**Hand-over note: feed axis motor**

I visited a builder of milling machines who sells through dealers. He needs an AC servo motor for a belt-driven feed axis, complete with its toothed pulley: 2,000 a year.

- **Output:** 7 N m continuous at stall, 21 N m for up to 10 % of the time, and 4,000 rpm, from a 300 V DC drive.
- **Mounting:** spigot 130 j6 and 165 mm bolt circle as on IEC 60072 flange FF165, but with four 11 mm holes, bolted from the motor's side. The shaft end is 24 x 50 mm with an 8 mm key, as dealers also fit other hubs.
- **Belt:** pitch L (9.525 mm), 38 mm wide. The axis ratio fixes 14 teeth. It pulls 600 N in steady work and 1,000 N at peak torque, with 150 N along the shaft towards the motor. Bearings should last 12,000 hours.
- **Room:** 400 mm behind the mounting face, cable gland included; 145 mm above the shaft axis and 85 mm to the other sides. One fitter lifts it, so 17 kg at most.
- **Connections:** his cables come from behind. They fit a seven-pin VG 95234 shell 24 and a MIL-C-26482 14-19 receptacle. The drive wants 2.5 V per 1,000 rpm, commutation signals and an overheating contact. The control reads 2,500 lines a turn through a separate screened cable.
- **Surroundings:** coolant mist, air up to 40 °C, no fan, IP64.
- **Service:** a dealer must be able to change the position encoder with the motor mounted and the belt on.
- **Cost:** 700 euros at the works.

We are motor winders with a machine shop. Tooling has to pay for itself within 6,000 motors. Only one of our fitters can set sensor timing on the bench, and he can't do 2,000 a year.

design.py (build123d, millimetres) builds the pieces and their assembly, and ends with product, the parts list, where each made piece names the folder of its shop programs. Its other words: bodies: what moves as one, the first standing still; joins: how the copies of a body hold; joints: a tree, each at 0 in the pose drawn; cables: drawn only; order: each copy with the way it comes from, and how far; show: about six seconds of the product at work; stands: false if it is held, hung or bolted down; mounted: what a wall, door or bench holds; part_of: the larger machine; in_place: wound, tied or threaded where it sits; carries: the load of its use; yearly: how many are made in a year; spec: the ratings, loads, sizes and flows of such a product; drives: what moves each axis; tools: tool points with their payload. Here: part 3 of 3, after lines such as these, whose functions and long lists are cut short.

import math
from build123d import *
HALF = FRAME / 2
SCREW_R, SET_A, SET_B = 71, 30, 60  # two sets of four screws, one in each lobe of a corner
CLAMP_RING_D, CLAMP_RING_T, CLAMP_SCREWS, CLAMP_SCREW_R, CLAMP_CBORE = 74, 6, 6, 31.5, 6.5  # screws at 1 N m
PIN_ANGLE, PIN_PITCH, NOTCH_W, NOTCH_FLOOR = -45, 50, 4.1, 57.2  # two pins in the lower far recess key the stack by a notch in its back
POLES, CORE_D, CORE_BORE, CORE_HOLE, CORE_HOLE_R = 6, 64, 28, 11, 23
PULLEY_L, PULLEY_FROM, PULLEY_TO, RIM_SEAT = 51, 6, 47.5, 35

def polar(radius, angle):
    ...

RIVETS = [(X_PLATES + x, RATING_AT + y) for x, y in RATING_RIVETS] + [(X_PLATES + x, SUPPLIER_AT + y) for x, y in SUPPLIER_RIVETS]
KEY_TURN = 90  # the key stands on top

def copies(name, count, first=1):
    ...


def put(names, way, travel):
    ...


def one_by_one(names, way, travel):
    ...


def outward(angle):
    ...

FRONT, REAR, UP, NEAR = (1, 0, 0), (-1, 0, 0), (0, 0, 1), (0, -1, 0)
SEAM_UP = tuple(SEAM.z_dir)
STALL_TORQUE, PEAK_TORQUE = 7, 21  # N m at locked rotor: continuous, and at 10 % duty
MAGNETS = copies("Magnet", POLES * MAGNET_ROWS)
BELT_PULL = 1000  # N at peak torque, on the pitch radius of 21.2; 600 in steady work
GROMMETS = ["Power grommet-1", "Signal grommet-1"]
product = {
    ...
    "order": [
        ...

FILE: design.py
        {"group": "rotor", "steps": [
            {"put": ["Shaft-1"]}, *one_by_one(["Balance plate-1", "@pack 1", "@pack 2", "Balance plate-2"], REAR, 185),
            *[put(name, outward(KEY_TURN + 360 * k / POLES), 15) for k, name in enumerate(MAGNETS)],
            {"put": ["Rotor band-1"], "in_place": "wound"},
            put("Bearing clamp-1", FRONT, 85), put(["Front bearing inner-1", "Front bearing outer-1"], FRONT, 80), put("Seal collar-1", FRONT, 65),
            put(["Rear bearing inner-1", "Rear bearing outer-1"], REAR, 85),
            *one_by_one(["Circlip-1", "Tacho spacer-1", "Tacho rotor-1", "Shaft nut-1"], REAR, 75),
            put("Flange-1", FRONT, 80), put(copies("Screw seal", CLAMP_SCREWS), FRONT, 70), put(copies("Bearing screw", CLAMP_SCREWS), FRONT, 95),
            put("Lip seal-1", FRONT, 60), put("Flange O-ring-1", REAR, 210)]},
        {"group": "middle", "steps": [{"put": ["Middle housing-1"]}, put("O-ring-1", FRONT, 12), put("O-ring-2", REAR, 10), put("Wave spring-1", FRONT, 40),
                                      put("Dowel-3", REAR, 50), put(GROMMETS, UP, 25)]},
        {"group": "end", "steps": [{"put": ["End plate-1"]}, put("Gland seal-1", REAR, 5), put("Cable gland-1", REAR, 15), put("Gland nut-1", FRONT, 10)]},
        {"group": "pulley", "steps": [{"put": ["Pulley-1"]}, put("Pulley rim-1", FRONT, 10), put("Pulley rim-2", REAR, 10)]},
        {"put": ["Stator housing-1"]}, put("Dowel-1", FRONT, 10), put("Dowel-2", REAR, 10), put(copies("Stack pin", 2), outward(PIN_ANGLE), 15),
        put("@stator", REAR, 105),  # into the housing at 180 C, with its notch over the pins
        put("@middle", REAR, 30),  # the winding's leads, tied as one, are led through their grommet while it stands off
        put(copies("Tie screw", 4), REAR, 105),
        put("@rotor", FRONT, 215), put(copies("Flange screw", 4), FRONT, 40),
        put("Tacho stator-1", REAR, 65), put(copies("Sensor clamp", 3), REAR, 45), put(copies("Clamp screw", 3), REAR, 50),
        put(copies("Pillar", 3), REAR, 50), put("Tacho board-1", REAR, 30), put(copies("Board screw", 3), REAR, 35),  # both leads are plugged in, and the gain is trimmed and sealed
        put("Coupling-1", REAR, 15),  # its front hub is tightened now; the rear one can be reached later through the window
        put("Encoder bracket-1", REAR, 30), put(copies("Bracket screw", 4), REAR, 40),
        put(["Encoder-1", "Encoder shaft-1"], REAR, 20),
        *[put(name, outward(120 * k), 12) for k, name in enumerate(copies("Sensor clamp", 3, 4))], put(copies("Clamp screw", 3, 4), REAR, 60),
        put("Rear cover-1", REAR, 90),
        *[{"put": [name], "path": [[-15, 0, 0], [0, *polar(25, SET_A + 90 * k)]]} for k, name in enumerate(copies("Cover screw", 4))],
        put("End gasket-1", REAR, 10), put("@end", REAR, 15), put(copies("End screw", 4), REAR, 15),
        put("Box gasket-1", UP, 10), put("Box base-1", UP, 10), put(copies("Base washer", 4), UP, 55), put(copies("Base screw", 4), UP, 65),
        put("Terminal board-1", UP, 55), put(copies("Terminal screw", 2), UP, 65),
        *one_by_one(["Earth lug-1", "Earth washer-1", "Earth screw-1"], UP, 50), put(["Tacho plug-1", "Switch plug-1"], UP, 50),
        put(["Power gasket-1", "Signal gasket-1"], REAR, 10), put(["Power receptacle-1", "Signal receptacle-1"], REAR, 25),
        put(copies("Power screw", 4) + copies("Signal screw", 4), REAR, 35),
        put("Lid gasket-1", SEAM_UP, 30), put("Box lid-1", SEAM_UP, 30), put(copies("Lid washer", 2), SEAM_UP, 50), put(copies("Lid screw", 2), SEAM_UP, 60),
        put("Inspection gasket-1", NEAR, 10), put("Inspection plate-1", NEAR, 10), put(copies("Inspection screw", 4), NEAR, 15),
        put(["Rating plate-1", "Supplier plate-1"], NEAR, 10), put(copies("Drive rivet", len(RIVETS)), NEAR, 10),
        put("Key-1", UP, 15), put("@pulley", FRONT, 55), put("End washer-1", FRONT, 10), put("Pulley screw-1", FRONT, 25),
    ],
    "show": [{"move": {"shaft": 90}, "seconds": 1}, {"move": {"shaft": 1080}, "seconds": 2}, {"move": {"shaft": 900}, "seconds": 0.7},
             {"move": {"shaft": 1080}, "seconds": 0.7}, {"move": {"shaft": 0}, "seconds": 2}],
    "carries": [{"on": ["Pulley-1"], "newtons": BELT_PULL}],
    "mounted": ["Flange-1"],
    "stands": False,
    "part_of": "machine tool feed axis",
    "spec": {"grams": 15000, "volts": 300, "watts": 2000, "ip": 64, "mates": [["Flange-1", "PCD 165"]],
             "loads": [{"on": "Pulley-1", "newtons": 150, "way": [-1, 0, 0], "at": [PULLEY_L, 0, HALF]}, {"joint": "shaft", "newton_metres": PEAK_TORQUE}]},
}
